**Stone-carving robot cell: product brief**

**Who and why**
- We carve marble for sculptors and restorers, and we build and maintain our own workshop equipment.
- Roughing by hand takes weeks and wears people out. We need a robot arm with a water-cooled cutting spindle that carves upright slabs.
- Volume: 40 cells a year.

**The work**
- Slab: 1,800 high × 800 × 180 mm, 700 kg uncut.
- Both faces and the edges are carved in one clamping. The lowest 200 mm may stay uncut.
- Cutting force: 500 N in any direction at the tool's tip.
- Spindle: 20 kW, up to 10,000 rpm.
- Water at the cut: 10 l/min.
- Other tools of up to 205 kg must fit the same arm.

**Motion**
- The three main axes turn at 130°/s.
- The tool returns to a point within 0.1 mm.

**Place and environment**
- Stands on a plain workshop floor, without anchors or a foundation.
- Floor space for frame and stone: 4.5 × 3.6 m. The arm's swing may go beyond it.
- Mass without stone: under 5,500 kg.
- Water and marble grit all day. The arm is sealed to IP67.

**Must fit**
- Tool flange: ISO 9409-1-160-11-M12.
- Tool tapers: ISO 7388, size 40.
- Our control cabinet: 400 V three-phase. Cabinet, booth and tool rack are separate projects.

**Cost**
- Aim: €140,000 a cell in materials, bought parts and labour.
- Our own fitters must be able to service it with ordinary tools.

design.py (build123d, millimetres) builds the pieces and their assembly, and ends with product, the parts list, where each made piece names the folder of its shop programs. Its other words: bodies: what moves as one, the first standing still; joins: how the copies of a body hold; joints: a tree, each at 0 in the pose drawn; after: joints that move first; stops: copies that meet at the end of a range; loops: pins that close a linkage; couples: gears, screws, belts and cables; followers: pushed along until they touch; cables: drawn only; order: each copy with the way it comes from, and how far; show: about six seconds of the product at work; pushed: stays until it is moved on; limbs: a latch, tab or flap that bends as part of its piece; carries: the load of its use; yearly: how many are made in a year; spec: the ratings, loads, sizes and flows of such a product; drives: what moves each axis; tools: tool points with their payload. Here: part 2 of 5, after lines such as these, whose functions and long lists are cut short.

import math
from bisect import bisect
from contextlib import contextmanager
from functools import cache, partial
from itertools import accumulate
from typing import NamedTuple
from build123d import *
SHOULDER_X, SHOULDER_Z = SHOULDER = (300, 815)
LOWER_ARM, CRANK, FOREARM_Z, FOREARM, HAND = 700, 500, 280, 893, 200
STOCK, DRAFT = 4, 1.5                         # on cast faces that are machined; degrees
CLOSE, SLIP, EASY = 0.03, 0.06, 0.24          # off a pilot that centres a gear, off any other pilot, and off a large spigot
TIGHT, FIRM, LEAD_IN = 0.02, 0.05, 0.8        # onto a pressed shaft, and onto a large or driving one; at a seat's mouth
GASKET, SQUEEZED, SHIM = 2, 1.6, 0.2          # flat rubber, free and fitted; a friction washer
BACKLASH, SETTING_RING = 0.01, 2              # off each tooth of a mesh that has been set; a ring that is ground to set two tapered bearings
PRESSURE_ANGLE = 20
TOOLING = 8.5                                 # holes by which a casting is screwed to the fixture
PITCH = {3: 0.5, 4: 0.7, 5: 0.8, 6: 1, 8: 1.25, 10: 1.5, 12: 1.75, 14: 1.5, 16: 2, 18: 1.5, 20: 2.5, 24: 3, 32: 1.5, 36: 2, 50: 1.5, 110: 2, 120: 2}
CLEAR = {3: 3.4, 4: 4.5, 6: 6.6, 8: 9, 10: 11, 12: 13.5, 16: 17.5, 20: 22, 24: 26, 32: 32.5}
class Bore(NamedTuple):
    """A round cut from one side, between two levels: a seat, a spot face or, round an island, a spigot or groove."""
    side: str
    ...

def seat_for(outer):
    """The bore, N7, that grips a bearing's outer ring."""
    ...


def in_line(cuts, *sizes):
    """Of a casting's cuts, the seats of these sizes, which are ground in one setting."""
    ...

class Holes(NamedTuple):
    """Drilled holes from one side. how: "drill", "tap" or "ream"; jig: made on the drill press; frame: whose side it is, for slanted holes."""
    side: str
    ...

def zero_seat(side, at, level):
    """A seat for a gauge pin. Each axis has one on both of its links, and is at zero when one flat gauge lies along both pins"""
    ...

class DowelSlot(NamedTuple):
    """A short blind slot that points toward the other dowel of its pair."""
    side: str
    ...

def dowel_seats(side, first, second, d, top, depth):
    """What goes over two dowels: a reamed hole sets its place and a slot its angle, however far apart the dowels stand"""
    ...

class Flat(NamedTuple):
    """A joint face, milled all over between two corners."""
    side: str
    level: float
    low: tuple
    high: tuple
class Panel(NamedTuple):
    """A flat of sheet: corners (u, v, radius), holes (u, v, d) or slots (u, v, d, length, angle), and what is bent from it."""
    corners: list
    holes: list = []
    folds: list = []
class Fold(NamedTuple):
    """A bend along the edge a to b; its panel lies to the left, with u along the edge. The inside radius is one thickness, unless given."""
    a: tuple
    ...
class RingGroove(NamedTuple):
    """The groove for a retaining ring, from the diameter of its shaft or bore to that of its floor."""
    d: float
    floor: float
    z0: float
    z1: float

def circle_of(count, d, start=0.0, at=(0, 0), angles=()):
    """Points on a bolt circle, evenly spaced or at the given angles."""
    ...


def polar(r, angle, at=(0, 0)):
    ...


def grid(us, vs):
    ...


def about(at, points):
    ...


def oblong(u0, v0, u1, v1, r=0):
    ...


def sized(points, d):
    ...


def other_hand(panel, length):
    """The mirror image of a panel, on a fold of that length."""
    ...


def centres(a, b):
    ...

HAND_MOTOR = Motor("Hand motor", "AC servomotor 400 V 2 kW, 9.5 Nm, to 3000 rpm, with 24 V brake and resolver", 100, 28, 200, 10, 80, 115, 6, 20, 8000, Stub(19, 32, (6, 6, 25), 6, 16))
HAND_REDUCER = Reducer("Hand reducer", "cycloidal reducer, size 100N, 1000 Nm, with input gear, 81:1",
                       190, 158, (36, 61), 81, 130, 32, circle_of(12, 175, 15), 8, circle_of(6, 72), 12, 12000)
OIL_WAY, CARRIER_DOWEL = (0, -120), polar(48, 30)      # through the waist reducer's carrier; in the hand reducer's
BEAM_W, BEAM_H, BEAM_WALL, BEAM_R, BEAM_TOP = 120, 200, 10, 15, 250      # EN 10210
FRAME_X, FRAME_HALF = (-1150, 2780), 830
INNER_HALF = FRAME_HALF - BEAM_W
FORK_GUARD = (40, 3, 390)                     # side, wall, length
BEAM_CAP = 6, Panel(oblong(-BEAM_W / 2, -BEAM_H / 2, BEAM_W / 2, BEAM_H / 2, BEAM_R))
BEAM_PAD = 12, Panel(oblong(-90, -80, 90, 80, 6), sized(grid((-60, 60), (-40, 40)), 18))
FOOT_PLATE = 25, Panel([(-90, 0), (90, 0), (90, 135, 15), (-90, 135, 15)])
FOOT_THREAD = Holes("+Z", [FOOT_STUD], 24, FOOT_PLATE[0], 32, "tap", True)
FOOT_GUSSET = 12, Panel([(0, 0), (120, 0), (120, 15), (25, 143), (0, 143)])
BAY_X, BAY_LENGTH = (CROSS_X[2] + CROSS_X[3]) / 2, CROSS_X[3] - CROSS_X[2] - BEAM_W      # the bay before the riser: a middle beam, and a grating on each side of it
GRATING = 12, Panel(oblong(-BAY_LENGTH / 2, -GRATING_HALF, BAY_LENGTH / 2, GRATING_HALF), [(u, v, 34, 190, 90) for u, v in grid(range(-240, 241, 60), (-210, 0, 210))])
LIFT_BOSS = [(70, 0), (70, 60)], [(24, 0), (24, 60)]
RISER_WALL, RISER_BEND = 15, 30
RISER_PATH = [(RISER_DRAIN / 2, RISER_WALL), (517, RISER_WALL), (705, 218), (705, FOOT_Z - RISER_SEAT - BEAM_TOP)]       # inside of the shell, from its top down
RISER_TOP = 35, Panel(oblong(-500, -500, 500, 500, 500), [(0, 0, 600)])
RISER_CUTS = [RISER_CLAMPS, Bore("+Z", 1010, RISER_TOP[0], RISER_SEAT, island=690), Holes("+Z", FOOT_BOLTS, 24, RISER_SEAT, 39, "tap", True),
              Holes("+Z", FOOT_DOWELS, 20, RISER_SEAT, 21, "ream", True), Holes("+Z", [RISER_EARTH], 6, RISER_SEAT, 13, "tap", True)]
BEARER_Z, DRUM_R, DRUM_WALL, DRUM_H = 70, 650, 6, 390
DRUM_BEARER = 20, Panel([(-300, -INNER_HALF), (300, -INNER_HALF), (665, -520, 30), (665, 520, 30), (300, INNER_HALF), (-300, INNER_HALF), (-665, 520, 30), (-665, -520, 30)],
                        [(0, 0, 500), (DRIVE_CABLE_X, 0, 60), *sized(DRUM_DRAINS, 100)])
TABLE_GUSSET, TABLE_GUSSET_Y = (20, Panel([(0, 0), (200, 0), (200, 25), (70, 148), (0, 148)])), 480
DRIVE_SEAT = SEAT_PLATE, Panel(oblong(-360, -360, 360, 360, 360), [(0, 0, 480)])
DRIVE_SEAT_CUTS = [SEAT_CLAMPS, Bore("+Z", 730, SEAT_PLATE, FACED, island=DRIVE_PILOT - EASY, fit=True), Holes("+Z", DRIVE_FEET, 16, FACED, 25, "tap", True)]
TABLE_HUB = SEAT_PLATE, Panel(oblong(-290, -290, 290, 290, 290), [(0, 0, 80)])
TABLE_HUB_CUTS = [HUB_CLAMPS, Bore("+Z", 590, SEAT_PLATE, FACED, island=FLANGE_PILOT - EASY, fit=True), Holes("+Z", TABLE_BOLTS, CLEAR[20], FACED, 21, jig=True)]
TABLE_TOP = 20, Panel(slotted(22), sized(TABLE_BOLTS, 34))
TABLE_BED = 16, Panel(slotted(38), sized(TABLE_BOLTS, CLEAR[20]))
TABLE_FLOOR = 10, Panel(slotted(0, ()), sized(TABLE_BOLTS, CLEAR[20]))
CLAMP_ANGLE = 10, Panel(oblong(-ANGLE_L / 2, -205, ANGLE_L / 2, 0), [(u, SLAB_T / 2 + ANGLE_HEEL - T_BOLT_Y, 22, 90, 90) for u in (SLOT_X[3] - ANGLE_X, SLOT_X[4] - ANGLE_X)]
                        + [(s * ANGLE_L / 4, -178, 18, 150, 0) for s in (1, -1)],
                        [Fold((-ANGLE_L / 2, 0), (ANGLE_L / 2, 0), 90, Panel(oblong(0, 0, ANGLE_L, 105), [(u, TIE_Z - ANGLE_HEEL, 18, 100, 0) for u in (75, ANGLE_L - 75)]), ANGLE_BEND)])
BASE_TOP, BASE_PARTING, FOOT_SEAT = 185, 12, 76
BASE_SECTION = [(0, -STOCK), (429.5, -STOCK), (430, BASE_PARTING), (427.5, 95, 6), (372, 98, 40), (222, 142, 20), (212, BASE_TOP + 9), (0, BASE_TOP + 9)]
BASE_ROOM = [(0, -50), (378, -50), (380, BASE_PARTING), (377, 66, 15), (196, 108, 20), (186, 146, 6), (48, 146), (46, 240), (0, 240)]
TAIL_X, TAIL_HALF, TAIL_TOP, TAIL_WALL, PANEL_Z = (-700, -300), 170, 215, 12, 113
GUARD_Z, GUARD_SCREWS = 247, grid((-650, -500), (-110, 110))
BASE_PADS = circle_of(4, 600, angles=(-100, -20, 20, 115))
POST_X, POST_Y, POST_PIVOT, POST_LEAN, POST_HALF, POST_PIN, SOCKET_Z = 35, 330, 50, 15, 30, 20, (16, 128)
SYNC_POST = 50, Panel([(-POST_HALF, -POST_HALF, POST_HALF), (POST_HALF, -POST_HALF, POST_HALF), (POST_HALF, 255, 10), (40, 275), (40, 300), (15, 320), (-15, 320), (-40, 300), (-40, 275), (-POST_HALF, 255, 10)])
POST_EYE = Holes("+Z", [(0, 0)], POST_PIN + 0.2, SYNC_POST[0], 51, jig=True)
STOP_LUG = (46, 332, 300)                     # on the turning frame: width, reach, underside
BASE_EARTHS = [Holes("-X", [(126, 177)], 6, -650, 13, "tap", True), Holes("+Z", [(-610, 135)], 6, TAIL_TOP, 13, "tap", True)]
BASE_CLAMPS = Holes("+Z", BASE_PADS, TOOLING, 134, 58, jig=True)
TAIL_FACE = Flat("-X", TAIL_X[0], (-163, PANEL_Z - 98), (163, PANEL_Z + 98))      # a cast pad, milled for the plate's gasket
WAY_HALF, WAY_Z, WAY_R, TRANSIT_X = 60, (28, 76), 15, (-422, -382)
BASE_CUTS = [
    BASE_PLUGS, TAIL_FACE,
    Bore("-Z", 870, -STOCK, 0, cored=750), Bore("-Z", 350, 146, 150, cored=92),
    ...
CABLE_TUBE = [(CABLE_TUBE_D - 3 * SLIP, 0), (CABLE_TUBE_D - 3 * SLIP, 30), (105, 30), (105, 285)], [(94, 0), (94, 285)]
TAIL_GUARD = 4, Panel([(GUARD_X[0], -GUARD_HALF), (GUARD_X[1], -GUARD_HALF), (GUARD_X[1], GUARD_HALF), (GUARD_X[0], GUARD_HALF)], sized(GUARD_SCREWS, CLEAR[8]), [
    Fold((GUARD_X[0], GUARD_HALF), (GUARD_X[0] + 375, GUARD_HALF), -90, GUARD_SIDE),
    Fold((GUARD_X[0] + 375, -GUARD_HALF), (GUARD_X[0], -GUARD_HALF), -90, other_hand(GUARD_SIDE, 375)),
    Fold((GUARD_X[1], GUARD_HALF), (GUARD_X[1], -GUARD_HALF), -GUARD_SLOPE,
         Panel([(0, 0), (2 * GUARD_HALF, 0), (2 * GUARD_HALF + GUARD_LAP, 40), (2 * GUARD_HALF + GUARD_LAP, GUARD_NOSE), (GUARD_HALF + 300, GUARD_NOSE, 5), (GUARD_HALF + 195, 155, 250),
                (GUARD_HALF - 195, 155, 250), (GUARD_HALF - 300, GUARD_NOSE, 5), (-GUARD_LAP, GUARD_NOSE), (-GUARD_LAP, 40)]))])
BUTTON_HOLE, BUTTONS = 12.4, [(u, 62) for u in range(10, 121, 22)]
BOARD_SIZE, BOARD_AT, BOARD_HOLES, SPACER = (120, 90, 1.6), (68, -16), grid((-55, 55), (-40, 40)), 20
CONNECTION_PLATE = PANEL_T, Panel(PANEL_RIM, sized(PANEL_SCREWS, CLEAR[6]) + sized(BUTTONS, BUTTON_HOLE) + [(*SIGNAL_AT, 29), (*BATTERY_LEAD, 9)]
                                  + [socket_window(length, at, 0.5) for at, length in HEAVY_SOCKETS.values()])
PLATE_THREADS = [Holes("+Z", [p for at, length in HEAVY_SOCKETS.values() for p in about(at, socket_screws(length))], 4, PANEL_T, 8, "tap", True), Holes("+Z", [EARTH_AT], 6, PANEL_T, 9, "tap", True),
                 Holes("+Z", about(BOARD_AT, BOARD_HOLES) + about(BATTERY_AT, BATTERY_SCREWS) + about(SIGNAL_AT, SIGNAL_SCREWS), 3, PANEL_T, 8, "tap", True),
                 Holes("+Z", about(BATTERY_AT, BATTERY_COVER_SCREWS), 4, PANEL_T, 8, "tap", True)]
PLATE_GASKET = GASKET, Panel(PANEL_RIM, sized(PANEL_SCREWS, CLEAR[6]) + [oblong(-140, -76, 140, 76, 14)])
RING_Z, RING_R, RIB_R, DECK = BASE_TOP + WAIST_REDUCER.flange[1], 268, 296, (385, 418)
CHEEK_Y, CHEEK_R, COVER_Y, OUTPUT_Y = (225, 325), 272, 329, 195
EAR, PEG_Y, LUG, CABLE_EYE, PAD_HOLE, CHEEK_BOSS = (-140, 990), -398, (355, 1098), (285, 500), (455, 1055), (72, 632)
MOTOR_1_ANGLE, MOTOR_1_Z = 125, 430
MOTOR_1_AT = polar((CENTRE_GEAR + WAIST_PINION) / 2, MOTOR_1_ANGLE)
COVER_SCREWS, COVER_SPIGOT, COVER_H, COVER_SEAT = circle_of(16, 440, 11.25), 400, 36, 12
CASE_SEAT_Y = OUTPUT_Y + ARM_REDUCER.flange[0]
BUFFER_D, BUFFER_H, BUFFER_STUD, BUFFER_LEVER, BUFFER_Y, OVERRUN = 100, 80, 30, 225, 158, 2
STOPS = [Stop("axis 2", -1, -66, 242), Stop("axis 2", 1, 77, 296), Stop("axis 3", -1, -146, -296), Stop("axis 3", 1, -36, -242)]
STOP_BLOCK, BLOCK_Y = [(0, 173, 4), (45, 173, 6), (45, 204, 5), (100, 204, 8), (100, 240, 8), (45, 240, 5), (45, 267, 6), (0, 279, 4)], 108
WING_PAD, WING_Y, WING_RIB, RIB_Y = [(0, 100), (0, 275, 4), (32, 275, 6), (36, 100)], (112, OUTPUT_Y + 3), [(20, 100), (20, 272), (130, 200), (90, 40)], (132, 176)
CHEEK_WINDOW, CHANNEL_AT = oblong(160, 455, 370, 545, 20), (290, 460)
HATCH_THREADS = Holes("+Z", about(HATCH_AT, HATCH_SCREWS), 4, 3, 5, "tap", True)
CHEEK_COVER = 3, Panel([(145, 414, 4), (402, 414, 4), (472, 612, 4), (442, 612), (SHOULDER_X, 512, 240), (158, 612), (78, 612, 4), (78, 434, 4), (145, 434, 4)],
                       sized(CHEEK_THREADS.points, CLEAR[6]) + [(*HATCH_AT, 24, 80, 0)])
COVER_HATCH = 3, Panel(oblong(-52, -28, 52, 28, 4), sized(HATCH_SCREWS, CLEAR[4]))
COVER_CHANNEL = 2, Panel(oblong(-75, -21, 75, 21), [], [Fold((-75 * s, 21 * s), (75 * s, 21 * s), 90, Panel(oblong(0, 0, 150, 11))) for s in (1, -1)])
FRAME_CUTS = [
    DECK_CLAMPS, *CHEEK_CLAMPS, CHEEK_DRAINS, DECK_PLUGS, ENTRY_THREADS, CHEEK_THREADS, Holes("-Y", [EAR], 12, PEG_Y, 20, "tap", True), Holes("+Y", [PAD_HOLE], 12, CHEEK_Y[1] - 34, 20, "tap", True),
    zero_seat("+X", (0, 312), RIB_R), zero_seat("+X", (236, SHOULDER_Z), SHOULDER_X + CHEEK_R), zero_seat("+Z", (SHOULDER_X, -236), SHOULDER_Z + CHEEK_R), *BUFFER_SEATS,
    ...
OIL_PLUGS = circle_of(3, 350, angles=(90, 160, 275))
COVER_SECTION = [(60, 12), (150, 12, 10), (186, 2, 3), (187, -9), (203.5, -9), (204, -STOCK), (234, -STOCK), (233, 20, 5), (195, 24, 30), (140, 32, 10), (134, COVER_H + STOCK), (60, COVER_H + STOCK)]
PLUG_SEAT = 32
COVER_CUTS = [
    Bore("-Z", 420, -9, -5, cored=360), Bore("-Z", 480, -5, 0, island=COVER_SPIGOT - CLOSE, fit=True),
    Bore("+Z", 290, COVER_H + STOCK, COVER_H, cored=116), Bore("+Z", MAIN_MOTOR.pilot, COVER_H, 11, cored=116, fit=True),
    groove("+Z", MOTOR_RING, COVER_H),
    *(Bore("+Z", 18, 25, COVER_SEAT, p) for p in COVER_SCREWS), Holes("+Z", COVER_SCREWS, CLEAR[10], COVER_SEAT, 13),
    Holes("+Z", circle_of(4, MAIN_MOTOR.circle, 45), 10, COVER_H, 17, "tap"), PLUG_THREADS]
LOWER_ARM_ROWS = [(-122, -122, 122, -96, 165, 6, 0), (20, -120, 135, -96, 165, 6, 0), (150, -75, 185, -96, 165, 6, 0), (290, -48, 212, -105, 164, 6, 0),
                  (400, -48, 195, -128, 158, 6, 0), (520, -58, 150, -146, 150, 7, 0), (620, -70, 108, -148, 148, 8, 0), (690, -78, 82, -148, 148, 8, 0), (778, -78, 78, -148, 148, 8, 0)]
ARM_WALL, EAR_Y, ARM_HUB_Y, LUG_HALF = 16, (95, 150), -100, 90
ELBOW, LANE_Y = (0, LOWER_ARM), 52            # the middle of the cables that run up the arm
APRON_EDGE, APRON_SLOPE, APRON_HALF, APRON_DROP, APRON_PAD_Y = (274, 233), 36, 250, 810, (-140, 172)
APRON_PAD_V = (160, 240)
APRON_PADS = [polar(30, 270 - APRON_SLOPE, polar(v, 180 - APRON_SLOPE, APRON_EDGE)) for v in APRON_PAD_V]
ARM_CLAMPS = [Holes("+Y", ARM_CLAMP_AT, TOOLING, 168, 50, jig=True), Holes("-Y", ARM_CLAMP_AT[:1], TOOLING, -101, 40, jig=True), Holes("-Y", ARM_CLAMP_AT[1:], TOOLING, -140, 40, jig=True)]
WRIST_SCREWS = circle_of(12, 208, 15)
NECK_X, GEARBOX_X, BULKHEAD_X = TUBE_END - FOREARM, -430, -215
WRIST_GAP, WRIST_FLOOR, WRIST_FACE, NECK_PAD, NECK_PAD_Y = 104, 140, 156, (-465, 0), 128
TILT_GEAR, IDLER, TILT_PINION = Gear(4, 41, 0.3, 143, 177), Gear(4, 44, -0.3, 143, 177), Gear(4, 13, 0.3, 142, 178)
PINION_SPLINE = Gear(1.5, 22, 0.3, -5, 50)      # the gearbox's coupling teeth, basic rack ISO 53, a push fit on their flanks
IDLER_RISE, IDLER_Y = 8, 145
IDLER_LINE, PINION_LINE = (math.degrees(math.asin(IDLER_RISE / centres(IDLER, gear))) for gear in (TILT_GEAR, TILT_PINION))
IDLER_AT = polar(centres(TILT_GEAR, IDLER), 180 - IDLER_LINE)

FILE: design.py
PINION_AT = (polar(centres(IDLER, TILT_PINION), 180 + PINION_LINE, IDLER_AT)[0], 0)
CUP_Y, PINION_SEAT, PINION_SEAL_Y, RETAINER_SCREWS = 120, (115, 138), 100, circle_of(3, 96, angles=(70, 180, 290))
GEAR_SIDE = [(0, 0, 113), (-170, 0, 116), (-335, 0, 64), (-170, 0, 116)]
GEAR_GAP = 6                                  # round the tips of the teeth; the cover's lip and draft leave 4 of it, of which casting and screws may take 2
TILT_ROOM, IDLER_ROOM = (0, 0, TILT_GEAR.tip / 2 + GEAR_GAP), (IDLER_AT[0], 0, IDLER.tip / 2 + IDLER_RISE + GEAR_GAP)
GEAR_ROOM = [TILT_ROOM, (-78, 118, -40), IDLER_ROOM, (*PINION_AT, 58), IDLER_ROOM, (-78, -118, -40)]
CABLE_SIDE, CABLE_ROOM = [(0, 0, 96), (-240, 0, 66)], [(0, 0, 76), (-240, 0, 46)]
GEAR_SIDE_SCREWS = [(105, 0), (20, 103), (20, -103), (-88, 104), (-88, -104), (-300, 70), (-300, -70), (-389, 0)]
CABLE_SIDE_SCREWS = [(72, 50), (72, -50), (-50, 82), (-50, -82), (-200, 63), (-200, -63), (-298, 0)]
GEARBOX_SCREWS, GEARBOX_FLANGE = circle_of(8, 166, angles=[q + a for q in (0, 90, 180, 270) for a in (-18, 18)]), 16
GEARBOX_D, GEARBOX_HALF, CROWN_WHEEL, GEARBOX_GAP, BULGE_WALL = 144, 56, 120, 3, 9      # size 140: round its last wheel, to each flat, that wheel; room and wall in the wrist
WRIST_CLAMPS = [Holes("+Y", [(-85, 50), (-85, -50)], TOOLING, WRIST_FLOOR, 38, jig=True), Holes("-Y", [(-85, 50), (-85, -50)], TOOLING, -118, 16, jig=True)]
WRIST_PLUGS = [cut._replace(d=10, how="tap", depth=cut.depth + 2) for cut in WRIST_CLAMPS]
TRUNNION_D, TRUNNION_SEAT, TRUNNION_SCREWS, TILT_HALF = 80, 96, circle_of(6, 56), 101
WRIST_CUTS = [
    Bore("-X", 256, NECK_X - STOCK, NECK_X, cored=168), Bore("-X", 180, NECK_X, GEARBOX_X, cored=GEARBOX_D, fit=True),
    Holes("-X", WRIST_SCREWS, 12, NECK_X, 22, "tap"), Holes("-X", GEARBOX_SCREWS, 8, GEARBOX_X, 17, "tap"),
    *(cut for side, s in (("+Y", 1), ("-Y", -1)) for cut in (
        Flat(side, s * WRIST_FACE, (-410, -120), (120, 120)), Bore(side, seat_for(110), s * WRIST_FLOOR, s * CUP_Y, cored=90, fit=True),
        Bore(side, 100, s * CUP_Y, s * (WRIST_GAP - 1), cored=90, fit=True))),
    Bore("+Y", 100, 149, IDLER_Y - SHIM, IDLER_AT), Holes("+Y", about(IDLER_AT, TRUNNION_SCREWS), 12, IDLER_Y - SHIM, 25, "tap"),
    Bore("+Y", 112, WRIST_FLOOR, PINION_SEAT[1], PINION_AT, 52), Bore("+Y", seat_for(80), PINION_SEAT[1], PINION_SEAT[0], PINION_AT, 52, True),
    Bore("+Y", 72, PINION_SEAT[0], PINION_SEAL_Y + 8, PINION_AT, 52), Bore("+Y", 62, PINION_SEAL_Y + 8, PINION_SEAL_Y - 1, PINION_AT, 52, True),
    Holes("+Y", about(PINION_AT, RETAINER_SCREWS), 6, PINION_SEAT[1], 15, "tap"), zero_seat("+Z", (0, 116), 114),
    Holes("+Y", GEAR_SIDE_SCREWS, 6, WRIST_FACE, 14, "tap"), Holes("-Y", CABLE_SIDE_SCREWS, 6, -WRIST_FACE, 14, "tap"), *WRIST_PLUGS]
CUP_SEATS = in_line(WRIST_CUTS, seat_for(110))
GEAR_LID_H, CABLE_LID_H, LID_SEAT = 34, 22, 8
LID_STEP, LID_FIELD = 3, [(-170, -86, 8), (86, -86, 86), (86, 86, 86), (-170, 86, 8)]      # the gear cover stands higher toward the front


def lid_cuts(screws):
    return [Flat("-Z", 0, (-410, -120), (120, 120)), *(Bore("+Z", 12, LID_SEAT + 1, LID_SEAT, p) for p in screws), Holes("+Z", screws, CLEAR[6], LID_SEAT, 9, jig=True)]


LID_PLUGS = [Holes("+Z", [at], 14, top, 16, "tap", True) for at, top in (((62, 0), GEAR_LID_H + LID_STEP), ((-322, 0), GEAR_LID_H))]      # the upper one fills, the lower one drains
GEAR_LID_CUTS, CABLE_LID_CUTS = [*lid_cuts(GEAR_SIDE_SCREWS), *LID_PLUGS], lid_cuts(CABLE_SIDE_SCREWS)
TILT_GEAR_BLANK = [(TRUNNION_D - SLIP, TRUNNION_SEAT + SHIM), (TRUNNION_D - SLIP, 103), (TRUNNION_D + TIGHT, 103), (TRUNNION_D + TIGHT, WRIST_FLOOR), (96, WRIST_FLOOR), (96, 143), (TILT_GEAR.tip, 143), (TILT_GEAR.tip, 177)], []
TILT_GEAR_CUTS = [*(Bore("+Z", 20, 177, 159, p) for p in TRUNNION_SCREWS), Holes("+Z", TRUNNION_SCREWS, CLEAR[12], 159, 64, jig=True)]
TRUNNION = [*TILT_GEAR_BLANK[0][:3], (TRUNNION_D + TIGHT, WRIST_FLOOR + SETTING_RING), (96, WRIST_FLOOR + SETTING_RING), (96, 148)], [(30, TRUNNION_SEAT + SHIM), (30, 148)]
TRUNNION_CUTS = [*(Bore("+Z", 18, 148, 137, p) for p in TRUNNION_SCREWS), Holes("+Z", TRUNNION_SCREWS, CLEAR[10], 137, 42, jig=True)]
IDLER_BLANK = [(IDLER.tip, 143), (IDLER.tip, 177), (132, 177), (132, 181)], [(102, 143), (102, IDLER_Y), (seat_for(110), IDLER_Y), (seat_for(110), 181)]
IDLER_GROOVE, PINION_GROOVE = RingGroove(109, 112.6, 175, 177.7), RingGroove(41, 37.5, PINION_SEAT[0] - 1.85, PINION_SEAT[0])      # for SB 110; DIN 471
IDLER_PIN, IDLER_SCREW_SEAT = ([(TRUNNION_D + TIGHT, IDLER_Y), (TRUNNION_D + TIGHT, 175), (88, 175), (88, 180)], []), 168
IDLER_PIN_CUTS = [*(Bore("+Z", 20, 180, IDLER_SCREW_SEAT, p) for p in TRUNNION_SCREWS), Holes("+Z", TRUNNION_SCREWS, 14, IDLER_SCREW_SEAT, 24, jig=True)]
TILT_PINION_BLANK = [(PINION_SPLINE.tip, PINION_SPLINE.z0), (PINION_SPLINE.tip, PINION_SPLINE.z1), (30, PINION_SPLINE.z1), (30, 66), (38 - TIGHT, 74), (38 - TIGHT, 109), (40 + TIGHT, 109),
                     (40 + TIGHT, PINION_SEAT[1]), (44, PINION_SEAT[1]), (44, 142), (TILT_PINION.tip, 142), (TILT_PINION.tip, 178)], []
PINION_RETAINER = 3, Panel(oblong(-55, -55, 55, 55, 55), sized(RETAINER_SCREWS, CLEAR[6]) + [(0, 0, 72)])
FLANGE_T, FLANGE_SEAT = 32, 12                # the tool flange, and what is left of it under its sunk screws
CARRIER_X = HAND - FLANGE_T
TILT_X, MOTOR_6_X, HOOD_SCREWS = (-58, CARRIER_X - HAND_REDUCER.flange[1]), 58, circle_of(6, 158)
TILT_BORE = [(140, TILT_X[0]), (140, MOTOR_6_X), (HAND_MOTOR.pilot, MOTOR_6_X), (HAND_MOTOR.pilot, 76), (140, 76), (140, 85), (HAND_REDUCER.pilot, 85), (HAND_REDUCER.pilot, TILT_X[1])]
TILT_PLUGS = [Holes(side, [(0, 84)], 14, s * 98, 11, "tap", True) for side, s in (("+X", 1), ("-X", -1))]      # fill and drain of axis 6
TILT_CUTS = [
    *(cut for side, s, m in (("+Y", 1, 12), ("-Y", -1, 10)) for cut in (
        Bore(side, 120, s * (TILT_HALF + STOCK), s * TILT_HALF), Bore(side, TRUNNION_D, s * TILT_HALF, s * TRUNNION_SEAT, fit=True), Holes(side, [p[::-1] for p in TRUNNION_SCREWS], m, s * TRUNNION_SEAT, 36, "tap"))),
    Bore("-Y", 30, -TRUNNION_SEAT, -64), *(plug._replace(d=12.5, depth=30, how="drill") for plug in TILT_PLUGS), *TILT_PLUGS, zero_seat("-X", (0, 0), -87), zero_seat("-X", (0, 99), -98),
    Holes("+Z", HAND_REDUCER.case_holes, 8, TILT_X[1], 18, "tap", True), Holes("-Z", circle_of(4, HAND_MOTOR.circle, 45), 6, MOTOR_6_X, 13, "tap", True),
    Holes("-Z", HOOD_SCREWS, 6, TILT_X[0], 13, "tap", True)]
TRUNNION_SEATS = in_line(TILT_CUTS, TRUNNION_D)
HOOD_WALL, HOOD_BEND, HOOD_PATH = 2, 4, [(0, 2), (62, 2), (66, 122), (86, 122)]
HOOD_GASKET = GASKET, Panel(oblong(-86, -86, 86, 86, 86), sized(HOOD_SCREWS, CLEAR[6]) + [(0, 0, 141)])
(TOOL_DOWEL, *TOOL_SCREWS), TOOL_PILOT, PILOT_FLOOR = circle_of(12, 160), 100, FLANGE_T - 8      # ISO 9409-1-160-11-M12
TOOL_FLANGE = [(142, -4), (142, 12), (200, 12), (200, FLANGE_T)], [(HAND_REDUCER.carrier, -4), (HAND_REDUCER.carrier, 0), (30, 0), (30, PILOT_FLOOR), (TOOL_PILOT, PILOT_FLOOR), (TOOL_PILOT, FLANGE_T)]
TOOL_FLANGE_CUTS = [*(Bore("+Z", 20, PILOT_FLOOR, FLANGE_SEAT, p) for p in HAND_REDUCER.out_holes), Holes("+Z", HAND_REDUCER.out_holes, CLEAR[12], FLANGE_SEAT, 13, jig=True),
                    Holes("+Z", TOOL_SCREWS, 12, FLANGE_T, 24, "tap", True), Holes("+Z", [TOOL_DOWEL], 12, FLANGE_T, 14, "ream", True),
                    Holes("-Z", [(CARRIER_DOWEL[0], -CARRIER_DOWEL[1])], 10, 0, 11, "ream", True), zero_seat("+Y", (0, 22), 100)]

# ---------------------------------------------------------------- spindle head (plates: u across, v toward the hose, z from the tool flange)
ADAPTER_T, PLATE_T, HEAD_OUTLINE = 30, 25, oblong(-110, -188, 110, 220, 10)
PLATE_SCREWS, SPINDLE_SCREWS, HOSE_BRACKET_SCREWS = grid((-88, 88), (-169, 190)), grid((-75, 75), (-120, 120)), [(-40, 200), (40, 200)]
PLATE_DOWELS, SPINDLE_DOWELS = [(0, -160), (0, 170)], [(0, -120), (0, 120)]
CENTRING_RING = [(TOOL_PILOT - SLIP, -7), (TOOL_PILOT - SLIP, 0), (TOOL_PILOT + 4 * TIGHT, 0), (TOOL_PILOT + 4 * TIGHT, 10)], [(92, -7), (92, 10)]
ADAPTER_CUTS = [Bore("-Z", TOOL_PILOT, 0, 10, fit=True), Holes("-Z", [TOOL_DOWEL], 12, 0, 14, "ream"), Holes("+Z", PLATE_DOWELS, 10, ADAPTER_T, 12, "ream"),
                *(Bore("+Z", 20, ADAPTER_T, 17, p) for p in TOOL_SCREWS), Holes("+Z", TOOL_SCREWS, CLEAR[12], 17, 18), Holes("+Z", PLATE_SCREWS, 12, ADAPTER_T, 23, "tap")]
SPINDLE_PLATE_CUTS = [*(Bore("-Z", 20, 0, 13, p) for p in SPINDLE_SCREWS), Holes("-Z", SPINDLE_SCREWS, CLEAR[12], 13, 13), Holes("-Z", PLATE_SCREWS, CLEAR[12], 0, 26),
                      Holes("+Z", HOSE_BRACKET_SCREWS, 8, PLATE_T, 15, "tap"), *dowel_seats("-Z", *PLATE_DOWELS, 10, 0, 12), *dowel_seats("+Z", *SPINDLE_DOWELS, 10, PLATE_T, 12)]
SPINDLE_HALF, SPINDLE_LENGTH, SPINDLE_FRONT, NOSE_END, HOLDER_END, BURR_END = 100, 300, 255, -200, -285, -410
BOX_SCREWS, MANIFOLD_U, MANIFOLD_SCREWS, MANIFOLD = grid((-125, 125), (125, 225)), (-56, 56), [(0, -110), (0, 0), (0, 110)], (76, 270, 24)
WATER_WAYS, NOZZLE_AIM = [(-20, 12), (20, 12)], 26
MANIFOLD_CUTS = [Holes("+Z", MANIFOLD_SCREWS, CLEAR[6], 24, 25), *(Bore("+Z", 13, 24, 17, p) for p in MANIFOLD_SCREWS),
                 *(cut for side, s in (("+Y", 1), ("-Y", -1)) for cut in (Holes(side, WATER_WAYS, 12.5, s * 135, 136, jig=True), Holes(side, WATER_WAYS, 14, s * 135, 13, "tap", True)))]
BOX_SIDE = Panel(oblong(0, 0, SPINDLE_LENGTH, 145), [(SPINDLE_LENGTH / 2 + v, SPINDLE_FRONT - 3 - z, CLEAR[6]) for v, z in BOX_SCREWS])      # as deep as the brake folds
SPINDLE_BOX = 3, Panel(oblong(-97, -150, 97, 150), [(u, v, CLEAR[6]) for u in MANIFOLD_U for _, v in MANIFOLD_SCREWS],
                       [Fold((-97, -150), (-97, 150), -90, BOX_SIDE), Fold((97, 150), (97, -150), -90, BOX_SIDE)])
BOX_PLATE, BOX_PLATE_AT = (3, Panel(oblong(-35, -43, 35, 43, 6))), (15, SPINDLE_FRONT - 100)
GLAND_AT, GLAND_SCREWS, HEAD_BUTTONS = (100, 62), circle_of(4, 112, 45), [(25, 34), (-10, 55)]
BUTTON_FOLD = Fold((200, 125), (200, 8), 90, Panel([(0, 0), (117, 0), (117, 6), (185, 62), (185, 130, 5), (160, 110, 20), (0, 40, 5)], [(117 - u, v, BUTTON_HOLE) for u, v in HEAD_BUTTONS]))
HOSE_FOLD = Fold((0, 90), (200, 90), 40, Panel([(0, 0), (200, 0), (200, 125), (0, 125, 30)], [(*GLAND_AT, 62)], [BUTTON_FOLD]))
SLANT_FOLD = Fold((-100, 345), (100, 345), 50, Panel(oblong(0, 0, 200, 90), [], [HOSE_FOLD]))
HOSE_BRACKET = 6, Panel([(-60, 180, 6), (60, 180, 6), (60, 225), (100, 265), (100, 345), (-100, 345), (-100, 265), (-60, 225)], sized(HOSE_BRACKET_SCREWS, CLEAR[8]), [SLANT_FOLD])

# ---------------------------------------------------------------- apron (u across the arm, v up the bracket from its front edge)
APRON_SCREWS = [(u, 20) for u in range(-220, 221, 110)]
TAB_START, TAB_END = 90, 340
TAB_LENGTH = TAB_END - TAB_START
APRON_TAB = Panel([(0, 0), (TAB_LENGTH, 0), (TAB_LENGTH, 90, 10), (0, 22, 5)], sized([(v - TAB_START, 27) for v in APRON_PAD_V], CLEAR[8]))
TAB_U = APRON_PAD_Y[0] - 6, APRON_PAD_Y[1] + 6
APRON_BRACKET = 3, Panel([(-APRON_HALF, 0), (APRON_HALF, 0), (APRON_HALF, TAB_END, 6), (TAB_U[1], TAB_END), (TAB_U[1], 64, 20), (TAB_U[0], 64, 20), (TAB_U[0], TAB_END), (-APRON_HALF, TAB_END, 6)], sized(APRON_SCREWS, CLEAR[6]),
                         [Fold((TAB_U[1], TAB_START), (TAB_U[1], TAB_END), -90, APRON_TAB), Fold((TAB_U[0], TAB_END), (TAB_U[0], TAB_START), -90, other_hand(APRON_TAB, TAB_LENGTH))])
APRON = 5, Panel(oblong(-APRON_HALF, -APRON_DROP, APRON_HALF, 40, 4), sized(APRON_SCREWS, CLEAR[6]))
APRON_STRIP = 4, Panel(oblong(-APRON_HALF, 2, APRON_HALF, 40, 3), sized(APRON_SCREWS, CLEAR[6]))


# ================================================================ ways of building
WAYS = {"+X": (1, 0, 0), "-X": (-1, 0, 0), "+Y": (0, 1, 0), "-Y": (0, -1, 0), "+Z": (0, 0, 1), "-Z": (0, 0, -1)}
ON_FLOOR = (Align.CENTER, Align.CENTER, Align.MIN)


def spot(side, at, level):
    """The place on a side of a piece, with z pointing out of it. at: the two other coordinates, in the order x, y, z."""
    point = list(at)
    point.insert("XYZ".index(side[1]), level)
    return Plane(point, x_dir=(0, 1, 0) if side[1] == "X" else (1, 0, 0), z_dir=WAYS[side]).location


def outline(corners):
    """A face through corners (u, v) or (u, v, radius)."""
    points, runs = [Vector(c[0], c[1]) for c in corners], []
    for k, (p, corner) in enumerate(zip(points, corners)):
        r = corner[2] if len(corner) > 2 else 0
        back, ahead = (points[k - 1] - p).normalized(), (points[(k + 1) % len(points)] - p).normalized()
        half = math.radians(back.get_angle(ahead)) / 2
        runs.append([p + back * (r / math.tan(half)), p + (back + ahead).normalized() * (r / math.sin(half) - r), p + ahead * (r / math.tan(half))] if r else [p])
    return closed(runs)


def belt(circles):
    """A face round circles (u, v, radius), taken anticlockwise; a negative radius is a hollow bend."""
    ways = [math.atan2(b[1] - a[1], b[0] - a[0]) - math.acos((a[2] - b[2]) / math.dist(a[:2], b[:2])) for a, b in zip(circles, circles[1:] + circles[:1])]
    runs = []
    for k, (u, v, r) in enumerate(circles):
        sweep = (ways[k] - ways[k - 1]) % math.tau - (math.tau if r < 0 else 0)
        runs.append([Vector(*polar(r, math.degrees(ways[k - 1] + sweep * f), (u, v))) for f in ((0, 0.5, 1) if r else (0,))])
    return closed(runs)


def closed(runs):
    """The face inside arcs (three points) and corners (one), joined by lines."""
    edges = []
    for run, following in zip(runs, runs[1:] + runs[:1]):
        if len(run) == 3:
            edges.append(Edge.make_three_point_arc(*run))
        if (following[0] - run[-1]).length > 1e-4:
            edges.append(Edge.make_line(run[-1], following[0]))
    face = Face(Wire(edges))
    return face if face.normal_at().Z > 0 else -face


def grown(circles, by):
    return [(u, v, r + by) for u, v, r in circles]


def scallops(rim, points, r, axis, seat, top):
    """Notches in a cast cover's edge, for the heads of its screws."""
    edge = belt(rim).outer_wire()
    beyond = [Vector(*p) + (edge.closest_points(Vector(*p))[0] - p).normalized() * 20 for p in points]
    wide = r + abs(top - seat) * math.tan(math.radians(2))
    return [prism(belt([(*p, wide), (q.X, q.Y, wide + 4)]), axis, top, seat, draft=2) for p, q in zip(points, beyond)]


def prism(face, axis, start, end, edge=0, draft=0):
    """A face drawn out along an axis, with draft toward its end and a rounded edge there."""
    with BuildPart() as part:
        extrude(face, abs(end - start), dir=(0, 0, 1), taper=draft)
        if edge:
            fillet(part.faces().sort_by(Axis.Z)[-1].edges(), edge)
    plane = {"X": Plane.YZ.offset(start), "Y": Plane.XZ.offset(-start), "Z": Plane.XY.offset(start)}[axis]
    return plane * (part.part if (end > start) == (axis != "Y") else part.part.mirror(Plane.XY))


def boss(axis, at, d, start, end, draft=0):
    """A round boss or core along an axis."""
    height = abs(end - start)
    solid = Solid.make_cone(d / 2, d / 2 - height * math.tan(math.radians(draft)), height) if draft else Solid.make_cylinder(d / 2, height)
    return spot(("+" if end > start else "-") + axis, at, start) * solid


def block(x0, y0, z0, x1, y1, z1, r=0):
    solid = Solid.make_box(x1 - x0, y1 - y0, z1 - z0, Plane((x0, y0, z0)))
    return solid.fillet(r, solid.edges()) if r else solid


def spun(corners):
    """The solid that a section (r, z, radius) sweeps about z."""
    return Solid.revolve(Plane.XZ * outline(corners), 360, Axis.Z)


def chamfered(profile, inside=False, size=0.5):
    """A turned profile (d, z) with its free edges broken; drilled holes are only deburred."""
    way, least = (-1, 25) if inside else (1, 0)
    ends = [(profile[0][0] - way * 9, profile[0][1]), *profile, (profile[-1][0] - way * 9, profile[-1][1])]
    out = []
    for before, (d, z), after in zip(ends, profile, ends[2:]):
        if d > least and before[1] == z and after[0] == d and way * (d - before[0]) > 4 * size:
            out += [(d - way * 2 * size, z), (d, z + size)]
        elif d > least and after[1] == z and before[0] == d and way * (d - after[0]) > 4 * size:
            out += [(d, z - size), (d - way * 2 * size, z)]
        else:
            out.append((d, z))
    return out


def lathe_section(profiles):
    """Half the section of a turned piece, from its outer and inner profiles."""
    outer, inner = profiles
    bore = chamfered(inner, True) if inner else []
    top = [] if bore and bore[-1][0] else [(0, outer[-1][1])]
    bottom = [] if bore and bore[0][0] else [(0, outer[0][1])]
    return Plane.XZ * outline([(d / 2, z) for d, z in chamfered(outer) + top + bore[::-1] + bottom])


def shell_section(path, wall, bend):
    """Half the section of a spun shell: the wall lies to the right of the path on its mandrel."""
    points = [Vector(*p) for p in path]
    ways = [(b - a).normalized() for a, b in zip(points, points[1:])]
    inner, outer = [], []
    for k, p in enumerate(points):
        a, b = ways[max(k - 1, 0)], ways[min(k, len(ways) - 1)]
        q, turn = p + Vector(a.Y + b.Y, -a.X - b.X) * (wall / (1 + a.dot(b))), a.cross(b).Z
        inner.append((p.X, p.Y, (bend + wall * (turn < 0)) * bool(turn)))
        outer.append((q.X, q.Y, (bend + wall * (turn > 0)) * bool(turn)))
    return Plane.XZ * outline(inner + outer[::-1])


def tap_drill(d):
    return round(d - PITCH[d] + 0.01 * (1 if d == 8 else -1), 1)


def drilled_depth(holes):
    return holes.depth + (2 * PITCH[holes.d] if holes.how == "tap" else 0)


def mouths(holes):
    return [holes.frame * spot(holes.side, p, holes.top) for p in holes.points]

def cutters(cut):
    """The solids that a Bore, Holes, DowelSlot or Flat takes away."""
    if isinstance(cut, DowelSlot):
        out = int(cut.side[0] + "1")
        return [prism(belt(sized(cut.ends, cut.width / 2)), cut.side[1], cut.top + out * 0.5, cut.top - out * cut.depth)]
    if isinstance(cut, Flat):
        return [prism(outline(oblong(*cut.low, *cut.high)), cut.side[1], cut.level, cut.level + int(cut.side[0] + "1") * (STOCK + 1))]
    if isinstance(cut, Holes):
        r, core = cut.d / 2, tap_drill(cut.d) / 2 if cut.how == "tap" else 0
        tip = [(core, -cut.depth), (core, -drilled_depth(cut))] if core else []
        tool = spun([(0, 0.5), (r, 0.5), (r, -cut.depth), *tip, (0, -drilled_depth(cut))])
        return [mouth * tool for mouth in mouths(cut)]
    r, inner, depth = cut.d / 2, cut.island / 2, abs(cut.top - cut.floor)
    wall = [(r, -LEAD_IN), (r + LEAD_IN + 0.2, 0.2)] if cut.fit and not inner else [(r, 0.2)]
    island = [(inner - LEAD_IN - 0.2, 0.2), (inner, -LEAD_IN)] if cut.fit and inner else [(inner, 0.2)]
    return [spot(cut.side, cut.at, cut.top) * spun([(inner, -depth), (r, -depth), *wall, *island])]


def machine(*cuts):
    """Takes the machined features out of the piece that is being built."""
    if cuts:
        add([solid for cut in cuts for solid in cutters(cut)], mode=Mode.SUBTRACT)


def flat(panel):
    """The face of a panel, with its holes."""
    with BuildSketch() as sketch:
        add(outline(panel.corners))
        for hole in panel.holes:
            if isinstance(hole, list):
                add(outline(hole), mode=Mode.SUBTRACT)
                continue
            with Locations(hole[:2]):
                if len(hole) == 3:
                    Circle(hole[2] / 2, mode=Mode.SUBTRACT)
                else:
                    SlotOverall(hole[3], hole[2], hole[4], mode=Mode.SUBTRACT)
    return sketch.face()


def fold_edge(fold):
    return Pos(*fold.a) * Rot(0, 0, math.degrees(math.atan2(fold.b[1] - fold.a[1], fold.b[0] - fold.a[0])))


def fold_centre(fold, t):
    return t + (fold.radius or t) if fold.angle > 0 else -(fold.radius or t)


def beyond_fold(fold, t):
    """Where a fold's panel lies, once it is bent."""
    return fold_edge(fold) * Pos(0, 0, fold_centre(fold, t)) * Rot(fold.angle, 0, 0) * Pos(0, 0, -fold_centre(fold, t))


def bend_up(t, panel, at=Location()):
    """Adds a panel and all that is folded from it to the piece that is being built."""
    extrude(at * flat(panel), t, dir=Plane(at).z_dir)
    for fold in panel.folds:
        edge = Plane(at * fold_edge(fold))
        end = edge.location * (Plane.XZ * outline(oblong(0, 0, math.dist(fold.a, fold.b), t)))
        revolve(end, Axis(edge.from_local_coords((0, 0, fold_centre(fold, t))), edge.x_dir * math.copysign(1, fold.angle)), abs(fold.angle))
        bend_up(t, fold.panel, at * beyond_fold(fold, t))


def sheet_piece(sheet, *cuts):
    with BuildPart() as part:
        bend_up(*sheet)
        machine(*cuts)
    return part.part


def toothed(gear, over=0.05):
    """The face inside a gear's involute teeth; the first tooth points along x."""
    pitch = gear.module * gear.teeth / 2
    pressure = math.radians(PRESSURE_ANGLE)
    base, root, tip = pitch * math.cos(pressure), pitch - (1.25 - gear.shift) * gear.module, gear.tip / 2 + over
    half = (gear.module * (math.pi / 2 + 2 * gear.shift * math.tan(pressure)) - gear.backlash) / (2 * pitch) + math.tan(pressure) - pressure
    start = max(base, root + 0.35 * gear.module) if root < base else root
    flank = [(r, math.degrees(half - math.tan(math.acos(base / r)) + math.acos(base / r))) for r in (start, 0.6 * start + 0.4 * tip, tip)]
    foot, runs = [(root, flank[0][1] + math.degrees(0.12 * gear.module / root))] * (root < base), []
    if base - root > gear.module / 2:
        foot = [(root, flank[0][1] + math.degrees(0.22 * gear.module / root)), (root + 0.3 * gear.module, flank[0][1])]
    for k in range(gear.teeth):
        mid = 360 * k / gear.teeth
        up, down = [Vector(*polar(r, mid - a)) for r, a in flank], [Vector(*polar(r, mid + a)) for r, a in flank[::-1]]
        runs += [*([Vector(*polar(r, mid - a))] for r, a in foot), up, down, *([Vector(*polar(r, mid + a))] for r, a in foot[::-1])]
    return closed(runs)


def tooth_gaps(gear):
    return Face(Wire.make_circle(gear.tip / 2 + 1), [toothed(gear).outer_wire()])


def key_solid(key):
    """A parallel key as it lies on the +x side of its shaft."""
    width, height, length, radius, z = key
    return prism(outline(oblong(-width / 2, z - length / 2, width / 2, z + length / 2, width / 2)), "X", radius - 0.6 * height, radius + 0.4 * height)


def keyway_top(key):
    return key[3] + 0.4 * key[1] + 0.3


def turned_piece(profiles, *cuts, gear=None, keyseat=None, keyway=None, ring_groove=None):
    with BuildPart() as part:
        revolve(lathe_section(profiles), Axis.Z)
        if gear:
            extrude(Pos(0, 0, gear.z0) * tooth_gaps(gear), gear.z1 - gear.z0, dir=(0, 0, 1), mode=Mode.SUBTRACT)
        if ring_groove:
            add(ring(*sorted(ring_groove[:2]), *ring_groove[2:]), mode=Mode.SUBTRACT)
        if keyseat:
            add(key_solid(keyseat), mode=Mode.SUBTRACT)
        if keyway:
            add(block(0, -keyway[0] / 2, profiles[1][0][1], keyway_top(keyway), keyway[0] / 2, profiles[1][-1][1]), mode=Mode.SUBTRACT)
        machine(*cuts)
    return part.part


def machined(casting, cuts):
    with BuildPart() as part:
        add(casting)
        machine(*cuts)
    return part.part


def cored(skin, core):
    with BuildPart() as part:
        add(skin)
        add(core, mode=Mode.SUBTRACT)
    return part.part


def box_beam(width, height, wall, radius, length):
    with BuildPart() as part:
        with BuildSketch(Plane.YZ):
            RectangleRounded(width, height, radius)
            RectangleRounded(width - 2 * wall, height - 2 * wall, radius - wall, mode=Mode.SUBTRACT)
        extrude(amount=length / 2, both=True)
    return part.part


def section(x, y0, y1, z0, z1, n, mid, slope, side):
    """The outline across X at x: y0 to y1 wide at height mid, z0 to z1 high. n: 2 an ellipse, 3 full, 6 nearly square; (above, below) if they differ. Both halves lean in from mid by slope, the draft."""
    y, half, edges = (y0 + y1) / 2, (y1 - y0) / 2, []
    for high, power in zip((z1 - mid, z0 - mid), n if isinstance(n, tuple) else (n, n)):
        if abs(high) < 1e-6:
            edges.append(Edge.make_line((x, y1, mid), (x, y0, mid)))
            continue
        lean = min(slope * abs(high), 0.6 * half)
        turns = [k * math.pi / 400 for k in range(401)]
        rise = [abs(math.sin(t)) ** (2 / power) if 0 < k < 400 else 0 for k, t in enumerate(turns)]
        fine = [Vector(x, y + (half - lean * r) * math.copysign(abs(math.cos(t)) ** (2 / power), math.cos(t)), mid + high * r) for t, r in zip(turns, rise)]
        run = [0, *accumulate((b - a).length for a, b in zip(fine, fine[1:]))]
        spots = [(bisect(run, s := run[-1] * k / 12) - 1, s) for k in range(1, 12)]
        points = [fine[0], *(fine[i] + (fine[i + 1] - fine[i]) * ((s - run[i]) / (run[i + 1] - run[i])) for i, s in spots), fine[-1]]
        ways = [Vector(0, -lean, way * high).normalized() * (run[-1] / 12) for way in (1, -1)]
        edges.append(Edge.make_spline(points, ways, parameters=list(range(13)), scale=False))
    return Wire([edges[side < 0], Edge.make_line((x, y0, mid), (x, y1, mid))] if side else edges)


def rounded(s, depth, how):
    """Rows that close the end s over depth: a "dome", a barrel about "y" or "z" (which narrows at its tip, for draft), or "flat" with an edge of that radius."""
    x, y0, y1, z0, z1, n, mid = s
    y, out = (y0 + y1) / 2, []
    for f in (0.12, 0.2, 0.3, 0.4, 0.5, 0.6, 0.7, 0.8, 0.87, 0.93, 0.97, 0.99, 1):
        fy, fz = {"dome": (f, f), "y": (1, f), "z": (f, 1 - (1 - f) ** 4 * 1.3), "flat": (1, 1)}[how]
        edge = abs(depth) * (1 - f) * (how == "flat")
        out.append((x + depth * (1 - math.sqrt(1 - f * f)), y + (y0 - y) * fy + edge, y + (y1 - y) * fy - edge, mid + (z0 - mid) * fz + edge, mid + (z1 - mid) * fz - edge, n, mid))
    return out


def even(rows):
    """Rows at even steps, on curves that pass through the given ones and never overshoot them: a loft through uneven sections bulges."""
    flat = [(*r[:5], *(r[5] if isinstance(r[5], tuple) else (r[5], r[5])), r[6]) for r in rows]
    steps = [math.hypot(b[0] - a[0], max(abs(v - u) for u, v in zip(a[1:5], b[1:5]))) for a, b in zip(flat, flat[1:])]
    rates = [[(v - u) / h for u, v in zip(a, b)] for a, b, h in zip(flat, flat[1:], steps)]
    slopes = [rates[0], *([2 * p * q / (p + q) if p * q > 0 else 0 for p, q in zip(a, b)] for a, b in zip(rates, rates[1:])), rates[-1]]
    out, count = [], min(max(round(sum(steps) / 15), 20), 40)
    for i in range(count):
        s, k = i * sum(steps) / (count - 1), 0
        while k < len(steps) - 1 and s > steps[k]:
            s, k = s - steps[k], k + 1
        t, h = s / steps[k], steps[k]
        r = [(1 + 2 * t) * (1 - t) ** 2 * a + t * (1 - t) ** 2 * h * p + t * t * (3 - 2 * t) * b + t * t * (t - 1) * h * q for a, b, p, q in zip(flat[k], flat[k + 1], slopes[k], slopes[k + 1])]
        out.append((*r[:5], (r[5], r[6]), r[7]))
    return out


def laid(rows, wall, start, end, past):
    rows = [(*r[:5], r[5] if len(r) > 5 else 2.5, r[6] if len(r) > 6 else (r[3] + r[4]) / 2) for r in rows]
    if wall:
        slope = lambda k, i: (rows[min(k + 1, len(rows) - 1)][i] - rows[max(k - 1, 0)][i]) / (rows[min(k + 1, len(rows) - 1)][0] - rows[max(k - 1, 0)][0])
        rows = [(r[0], *(r[i] + wall * math.hypot(1, slope(k, i)) * (1 if i % 2 else -1) for i in range(1, 5)), *r[5:]) for k, r in enumerate(rows)]
    for way, how in ((1, start), (-1, end)):
        first, rest = (rows[0], rows[1:]) if way > 0 else (rows[-1], rows[-2::-1])
        first = (first[0] + way * (wall if how else -past * bool(wall)), *first[1:])
        rows = ((rounded(first, way * max(how[0] - wall, 1), how[1]) if how else [first]) + rest)[::way]
    return even(rows)


def body(rows, wall=0.0, start=None, end=None, side=0, past=1.0, draft=1.5, at=Plane.XY):
    """A smooth solid along X through rows (x, y0, y1, z0, z1, n, mid); n and mid may be left off; mid = z0 (a flat bottom) is for solid bodies with square or dome ends only.
    start, end: (depth, "dome", "y", "z" or "flat") closes that end inside the first or last x, round or with an edge radius, and the next row lies further in than depth; None cuts it square and leaves it open.
    With wall: the room inside, which runs past an open end. side: 1 or -1 gives only what lies above or below mid; a room then reaches 1 past it, so that a half shell is the one less the other. at: where X, Y and Z lie."""
    rows = [(*r[:6], r[6] - side * bool(wall)) for r in laid(rows, wall, start, end, past)]
    near = [(rows[max(k - 1, 0)], rows[min(k + 1, len(rows) - 1)]) for k in range(len(rows))]
    steep = [min(math.hypot(1, max(abs(b[1] - a[1]), abs(b[2] - a[2])) / (b[0] - a[0])), 4) for a, b in near]
    return Solid.make_loft([at * section(*r, math.tan(math.radians(draft)) * s, side) for r, s in zip(rows, steep)])


# ================================================================ floor frame, riser and table
def make_side_beam():
    return box_beam(BEAM_W, BEAM_H, BEAM_WALL, BEAM_R, FRAME_X[1] - FRAME_X[0])


def make_cross_beam():
    return box_beam(BEAM_W, BEAM_H, BEAM_WALL, BEAM_R, 2 * INNER_HALF)


def make_middle_beam():
    return box_beam(BEAM_W, BEAM_H, BEAM_WALL, BEAM_R, BAY_LENGTH)


def make_fork_guard():
    side, wall, length = FORK_GUARD
    return box_beam(side, side, wall, 2 * wall, length)


def make_beam_cap():
    return sheet_piece(BEAM_CAP)


def make_beam_pad():
    return sheet_piece(BEAM_PAD)


def make_foot_plate():
    return sheet_piece(FOOT_PLATE, FOOT_THREAD)


def make_foot_gusset():
    return sheet_piece(FOOT_GUSSET)


def make_grating():
    return sheet_piece(GRATING)


def make_lifting_boss():
    return turned_piece(LIFT_BOSS)


def make_riser_shell():
    with BuildPart() as part:
        revolve(shell_section(RISER_PATH, RISER_WALL, RISER_BEND), Axis.Z)
    return part.part


def make_riser_top():
    return sheet_piece(RISER_TOP, *RISER_CUTS)


def make_drum_bearer():
    return sheet_piece(DRUM_BEARER)


def make_table_gusset():
    return sheet_piece(TABLE_GUSSET)


def make_drive_seat():
    return sheet_piece(DRIVE_SEAT, *DRIVE_SEAT_CUTS)


def make_table_drum():
    with BuildPart() as part:
        with BuildSketch():
            Circle(DRUM_R)
            Circle(DRUM_R - DRUM_WALL, mode=Mode.SUBTRACT)
        extrude(amount=DRUM_H)
    return part.part


def make_table_hub():
    return sheet_piece(TABLE_HUB, *TABLE_HUB_CUTS)


def make_table_floor():
    return sheet_piece(TABLE_FLOOR)


def make_table_bed():
    return sheet_piece(TABLE_BED)


def make_table_top():
    return sheet_piece(TABLE_TOP)


def make_clamp_angle():
    return sheet_piece(CLAMP_ANGLE)


# ================================================================ base
def post_socket():
    """Its ends lean as far as the post may."""
    lean, low, high = math.radians(POST_LEAN), SOCKET_Z[0], SOCKET_Z[1] + 5
    with BuildPart() as part:
        for z in (low, high):
            with BuildSketch(Plane((POST_X, POST_Y, z))):
                Rectangle(2 * (POST_HALF / math.cos(lean) + (z - POST_PIVOT) * math.tan(lean)), SYNC_POST[0] + 2 + 2 * (z - low) * math.tan(math.radians(DRAFT)))
        loft(ruled=True)
    return part.part


def base_skin():
    with BuildPart() as part:
        revolve(Plane.XZ * outline(BASE_SECTION), Axis.Z)
        add(prism(outline(oblong(TAIL_X[0] - 50, -TAIL_HALF, TAIL_X[1], TAIL_HALF, 30)), "Z", BASE_PARTING, TAIL_TOP, 14, DRAFT))
        add([boss("Z", p, 40, TAIL_TOP - 5, GUARD_Z, 3) for p in GUARD_SCREWS])
        add([boss("Z", p, 70, 100, BASE_CLAMPS.top, 5) for p in BASE_PADS])
        add(prism(outline(oblong(POST_X - 75, POST_Y - 50, POST_X + 75, POST_Y + 50, 25)), "Z", 85, SOCKET_Z[1], 4, 3))
        add(post_socket(), mode=Mode.SUBTRACT)
    return part.part


def base_core():
    """The bell under the reducer, the cable way and the room for the boards"""
    with BuildPart() as part:
        revolve(Plane.XZ * outline(BASE_ROOM), Axis.Z)
        add(block(POST_X - 70, POST_Y - 65, 5, POST_X + 70, POST_Y + 70, SOCKET_Z[1], 6), mode=Mode.SUBTRACT)
        half = TAIL_HALF - TAIL_WALL - 5
        add(block(TAIL_X[0] + 22, -half, BASE_PARTING + TAIL_WALL, TAIL_X[1] - 18, half, TAIL_TOP - TAIL_WALL, 12) - boss("Z", (0, 0), 804, 0, 112))
        add(block(TRANSIT_X[0], -WAY_HALF - 14, 0, -385, WAY_HALF + 14, WAY_Z[1] + 14, 5), mode=Mode.SUBTRACT)      # the transit's collar
        add(block(-470, -WAY_HALF, WAY_Z[0], -300, WAY_HALF, WAY_Z[1], WAY_R))
        add(block(BASE_EARTHS[0].top, 112, 163, -595, half + 7, TAIL_TOP, 4), mode=Mode.SUBTRACT)      # the boss for both earth screws
        add(prism(outline(oblong(-140, PANEL_Z - 76, 140, PANEL_Z + 76, 14)), "X", TAIL_X[0] - STOCK - 1, TAIL_X[0] + 40))
        pad = prism(outline(oblong(*TAIL_FACE.low, *TAIL_FACE.high, 16)), "X", TAIL_X[0] + 2, TAIL_X[0] - STOCK, draft=10)
        add(block(TAIL_X[0] - 60, -TAIL_HALF - 10, 0, TAIL_X[0] + 2, TAIL_HALF + 10, TAIL_TOP + 10) - pad)
    return part.part


def make_base():
    return machined(cored(base_skin(), base_core()), BASE_CUTS)


def make_cable_tube():
    return turned_piece(CABLE_TUBE)


def make_sync_post():
    return sheet_piece(SYNC_POST, POST_EYE)


def make_tail_guard():
    return sheet_piece(TAIL_GUARD)


def make_connection_plate():
    return sheet_piece(CONNECTION_PLATE, *PLATE_THREADS)


def make_plate_gasket():
    return sheet_piece(PLATE_GASKET)


def bare_board():
    with BuildPart() as part:
        with BuildSketch():
            Rectangle(*BOARD_SIZE[:2])
            with Locations(BOARD_HOLES):
                Circle(1.6, mode=Mode.SUBTRACT)
        extrude(amount=BOARD_SIZE[2])
    return part.part


def make_measurement_board():
    return bare_board()


def make_brake_board():
    return bare_board()


# ================================================================ turning frame
LEFT_CHEEK = [(75, DECK[0] + 37, 40), (405, DECK[0] + 37, 40), (*SHOULDER, CHEEK_R)]
CHEEKS = {1: LEFT_CHEEK, -1: [*LEFT_CHEEK, (*EAR, 58), (-115, 640, -150)]}


def stop_blocks():
    return [stop.on_frame * prism(outline([(stop.way * (BUFFER_H / 2 + u), *rest) for u, *rest in STOP_BLOCK]), "Y", stop.side * BLOCK_Y, stop.root) for stop in STOPS]


def stop_wings(axis):
    return [Rot(0, stop.angle, 0) * prism(outline([(-stop.way * (BUFFER_H / 2 + u), *rest) for u, *rest in corners]), "Y", *(stop.side * y for y in across))
            for stop in STOPS if stop.axis == axis for corners, across in ((WING_PAD, WING_Y), (WING_RIB, RIB_Y))]


def frame_skin():
    inner, outer = CHEEK_Y
    with BuildPart() as part:
        # ribbed ring over the first reducer, and the deck on it
        add(boss("Z", (0, 0), 2 * RING_R, RING_Z - STOCK, DECK[0] + 1))
        rib = prism(outline([(RING_R - 10, 275), (RIB_R, 295, 6), (RIB_R, DECK[0] + 1), (RING_R - 10, DECK[0] + 1)]), "Y", -11, 11)
        add([Rot(0, 0, 15 * k) * rib for k in range(24)])
        add(prism(outline([(310, -305), (310, 305), (-225, 305, 30), (-310, 150, 80), (-310, -150, 80), (-225, -305, 30)]), "Z", *DECK, 6))
        add([block(-230, y, DECK[0] - 1, 140, y + 50, 428, 5) for y in (-332, 282)])
        width, reach, underside = STOP_LUG
        add(block(-POST_X - width / 2, -reach, underside, -POST_X + width / 2, 15 - RING_R, DECK[0] + 12, 4))
        add([boss("Z", MOTOR_1_AT, 260, DECK[1] - 1, MOTOR_1_Z + STOCK), boss("Z", (0, 0), 170, DECK[1] - 1, MOTOR_1_Z + STOCK)])
        # cheeks: the right one has the ear, the left one a lifting lug with a pad before it
        add([prism(belt(CHEEKS[s]), "Y", s * inner, s * outer, 28, DRAFT) for s in (1, -1)])
        add([boss("Y", EAR, 66, 1 - outer, -365, 3), boss("Y", EAR, 38, -364, PEG_Y, 3), boss("Y", CHEEK_BOSS, 32, 10 - outer, -COVER_Y, 5)])
        add(prism(outline([(LUG[0] - 72, 1040), (LUG[0] + 68, 1020), (LUG[0] + 32, LUG[1] + 32, 12), (LUG[0] - 32, LUG[1] + 32, 12)]), "Y", inner + 36, outer - 15, 5))
        add(boss("Y", LUG, 44, outer - 16, outer + 2, 5))
        add(prism(outline([(380, 1040), (480, 990), (498, 1000), (488, 1066, 8), (380, 1076)]), "Y", inner + 10, outer - 34))
        add([boss("Y", SHOULDER, 474, s * (outer - 1), s * (COVER_Y + STOCK), 5) for s in (1, -1)])
        add(stop_blocks())
        add(prism(outline(CHEEK_WINDOW), "Y", outer + 1, outer - 36, draft=5), mode=Mode.SUBTRACT)      # to the cables, behind the cheek cover
    return part.part


def frame_cores():
    inner, outer = CHEEK_Y
    rooms = [spun([(0, RING_Z - 10), (216, RING_Z - 10), (216, RING_Z + 22), (226, RING_Z + 28), (226, 335), (240, 350, 6), (240, 388, 8), (57, 388), (57, 440), (0, 440)]), boss("Z", MOTOR_1_AT, 122, 358, 440)]
    for side, s in (("+Y", 1), ("-Y", -1)):
        rooms.append(spot(side, SHOULDER, 0) * spun([(0, inner - 5), (166, inner - 5), (166, CASE_SEAT_Y + STOCK), (196.5, CASE_SEAT_Y + STOCK), (196.5, outer), (195, outer + 50), (0, outer + 50)]))
        rooms.append(prism(outline([(70, 445, 15), (418, 445, 15), (468, 590, 15), (300, 555, 200), (70, 640, 15)]), "Y", s * (inner - 5), s * (outer - 32), 10) - stop_blocks())
        hollow = prism(belt(grown(CHEEKS[s], -22)), "Y", s * (inner + 18), s * (outer - 32))
        rooms.append(hollow - [boss("Y", SHOULDER, 424, 0, s * outer), *stop_blocks()])
        rooms.append(prism(outline(oblong(s * 268 - 24, 865, s * 268 + 24, 915, 12)), "X", 520, 580))
    rooms.append(boss("Y", EAR, 30, 40 - outer, -345, 3))
    rooms.append(prism(belt([(10, 800, 15), (75, 1015, 15), (-90, 985, 30)]), "Y", 5 - inner, 32 - outer, 10))
    rooms.append(prism(belt([(CABLE_EYE[0] - 28, CABLE_EYE[1] + 28, 22), (CABLE_EYE[0] + 28, CABLE_EYE[1] + 28, 22)]), "Y", 40 - outer, -outer - 25, draft=DRAFT))
    return rooms


def make_turning_frame():
    return machined(cored(frame_skin(), frame_cores()), FRAME_CUTS)


def make_cheek_cover():
    return sheet_piece(CHEEK_COVER, HATCH_THREADS)


def make_cover_hatch():
    return sheet_piece(COVER_HATCH)


def make_cover_channel():
    return sheet_piece(COVER_CHANNEL)


def shoulder_cover_casting():
    with BuildPart() as part:
        revolve(Plane.XZ * outline([(59, 12), *COVER_SECTION[1:]]), Axis.Z)
        add([boss("Z", p, 42, 16, PLUG_SEAT, 5) for p in OIL_PLUGS])
        hollow = prism(outline([(206, -27, 10), (250, -36, 10), (250, 36, 10), (206, 27, 10)]), "Z", 28, COVER_SEAT, 3, 5)      # between two screws' bosses
        add([Rot(0, 0, 360 * k / len(COVER_SCREWS)) * hollow for k in range(len(COVER_SCREWS))], mode=Mode.SUBTRACT)
    return part.part


def make_shoulder_cover():
    return machined(shoulder_cover_casting(), COVER_CUTS)


# ================================================================ lower arm, crank and rod
ALONG_Z = Plane((0, 0, 0), x_dir=(0, 0, 1), z_dir=(0, 1, 0))


@cache
def lower_arm_skin():
    with BuildPart() as part:
        add(body(LOWER_ARM_ROWS, start=(122, "z"), end=(78, "z"), at=ALONG_Z))
        add(spot("+Y", (0, 0), 0) * spun([(0, 135), (95, 135), (166, 160, 6), (164.5, OUTPUT_Y + 9), (0, OUTPUT_Y + 9)]))
        add(boss("Y", (0, 0), 216, -20, ARM_HUB_Y - STOCK, DRAFT))
        add(stop_wings("axis 2"))
        add([boss("Y", ELBOW, 128, s * 90, s * (EAR_Y[1] + STOCK), DRAFT) for s in (1, -1)])
        add([boss("Y", p, 42, 0.6 * y, y, 3) for p in APRON_PADS for y in APRON_PAD_Y])
        add([boss("Y", p, 34, 0.6 * holes.top, holes.top, 3) for holes in ARM_CLAMPS for p in holes.points])
    return part.part
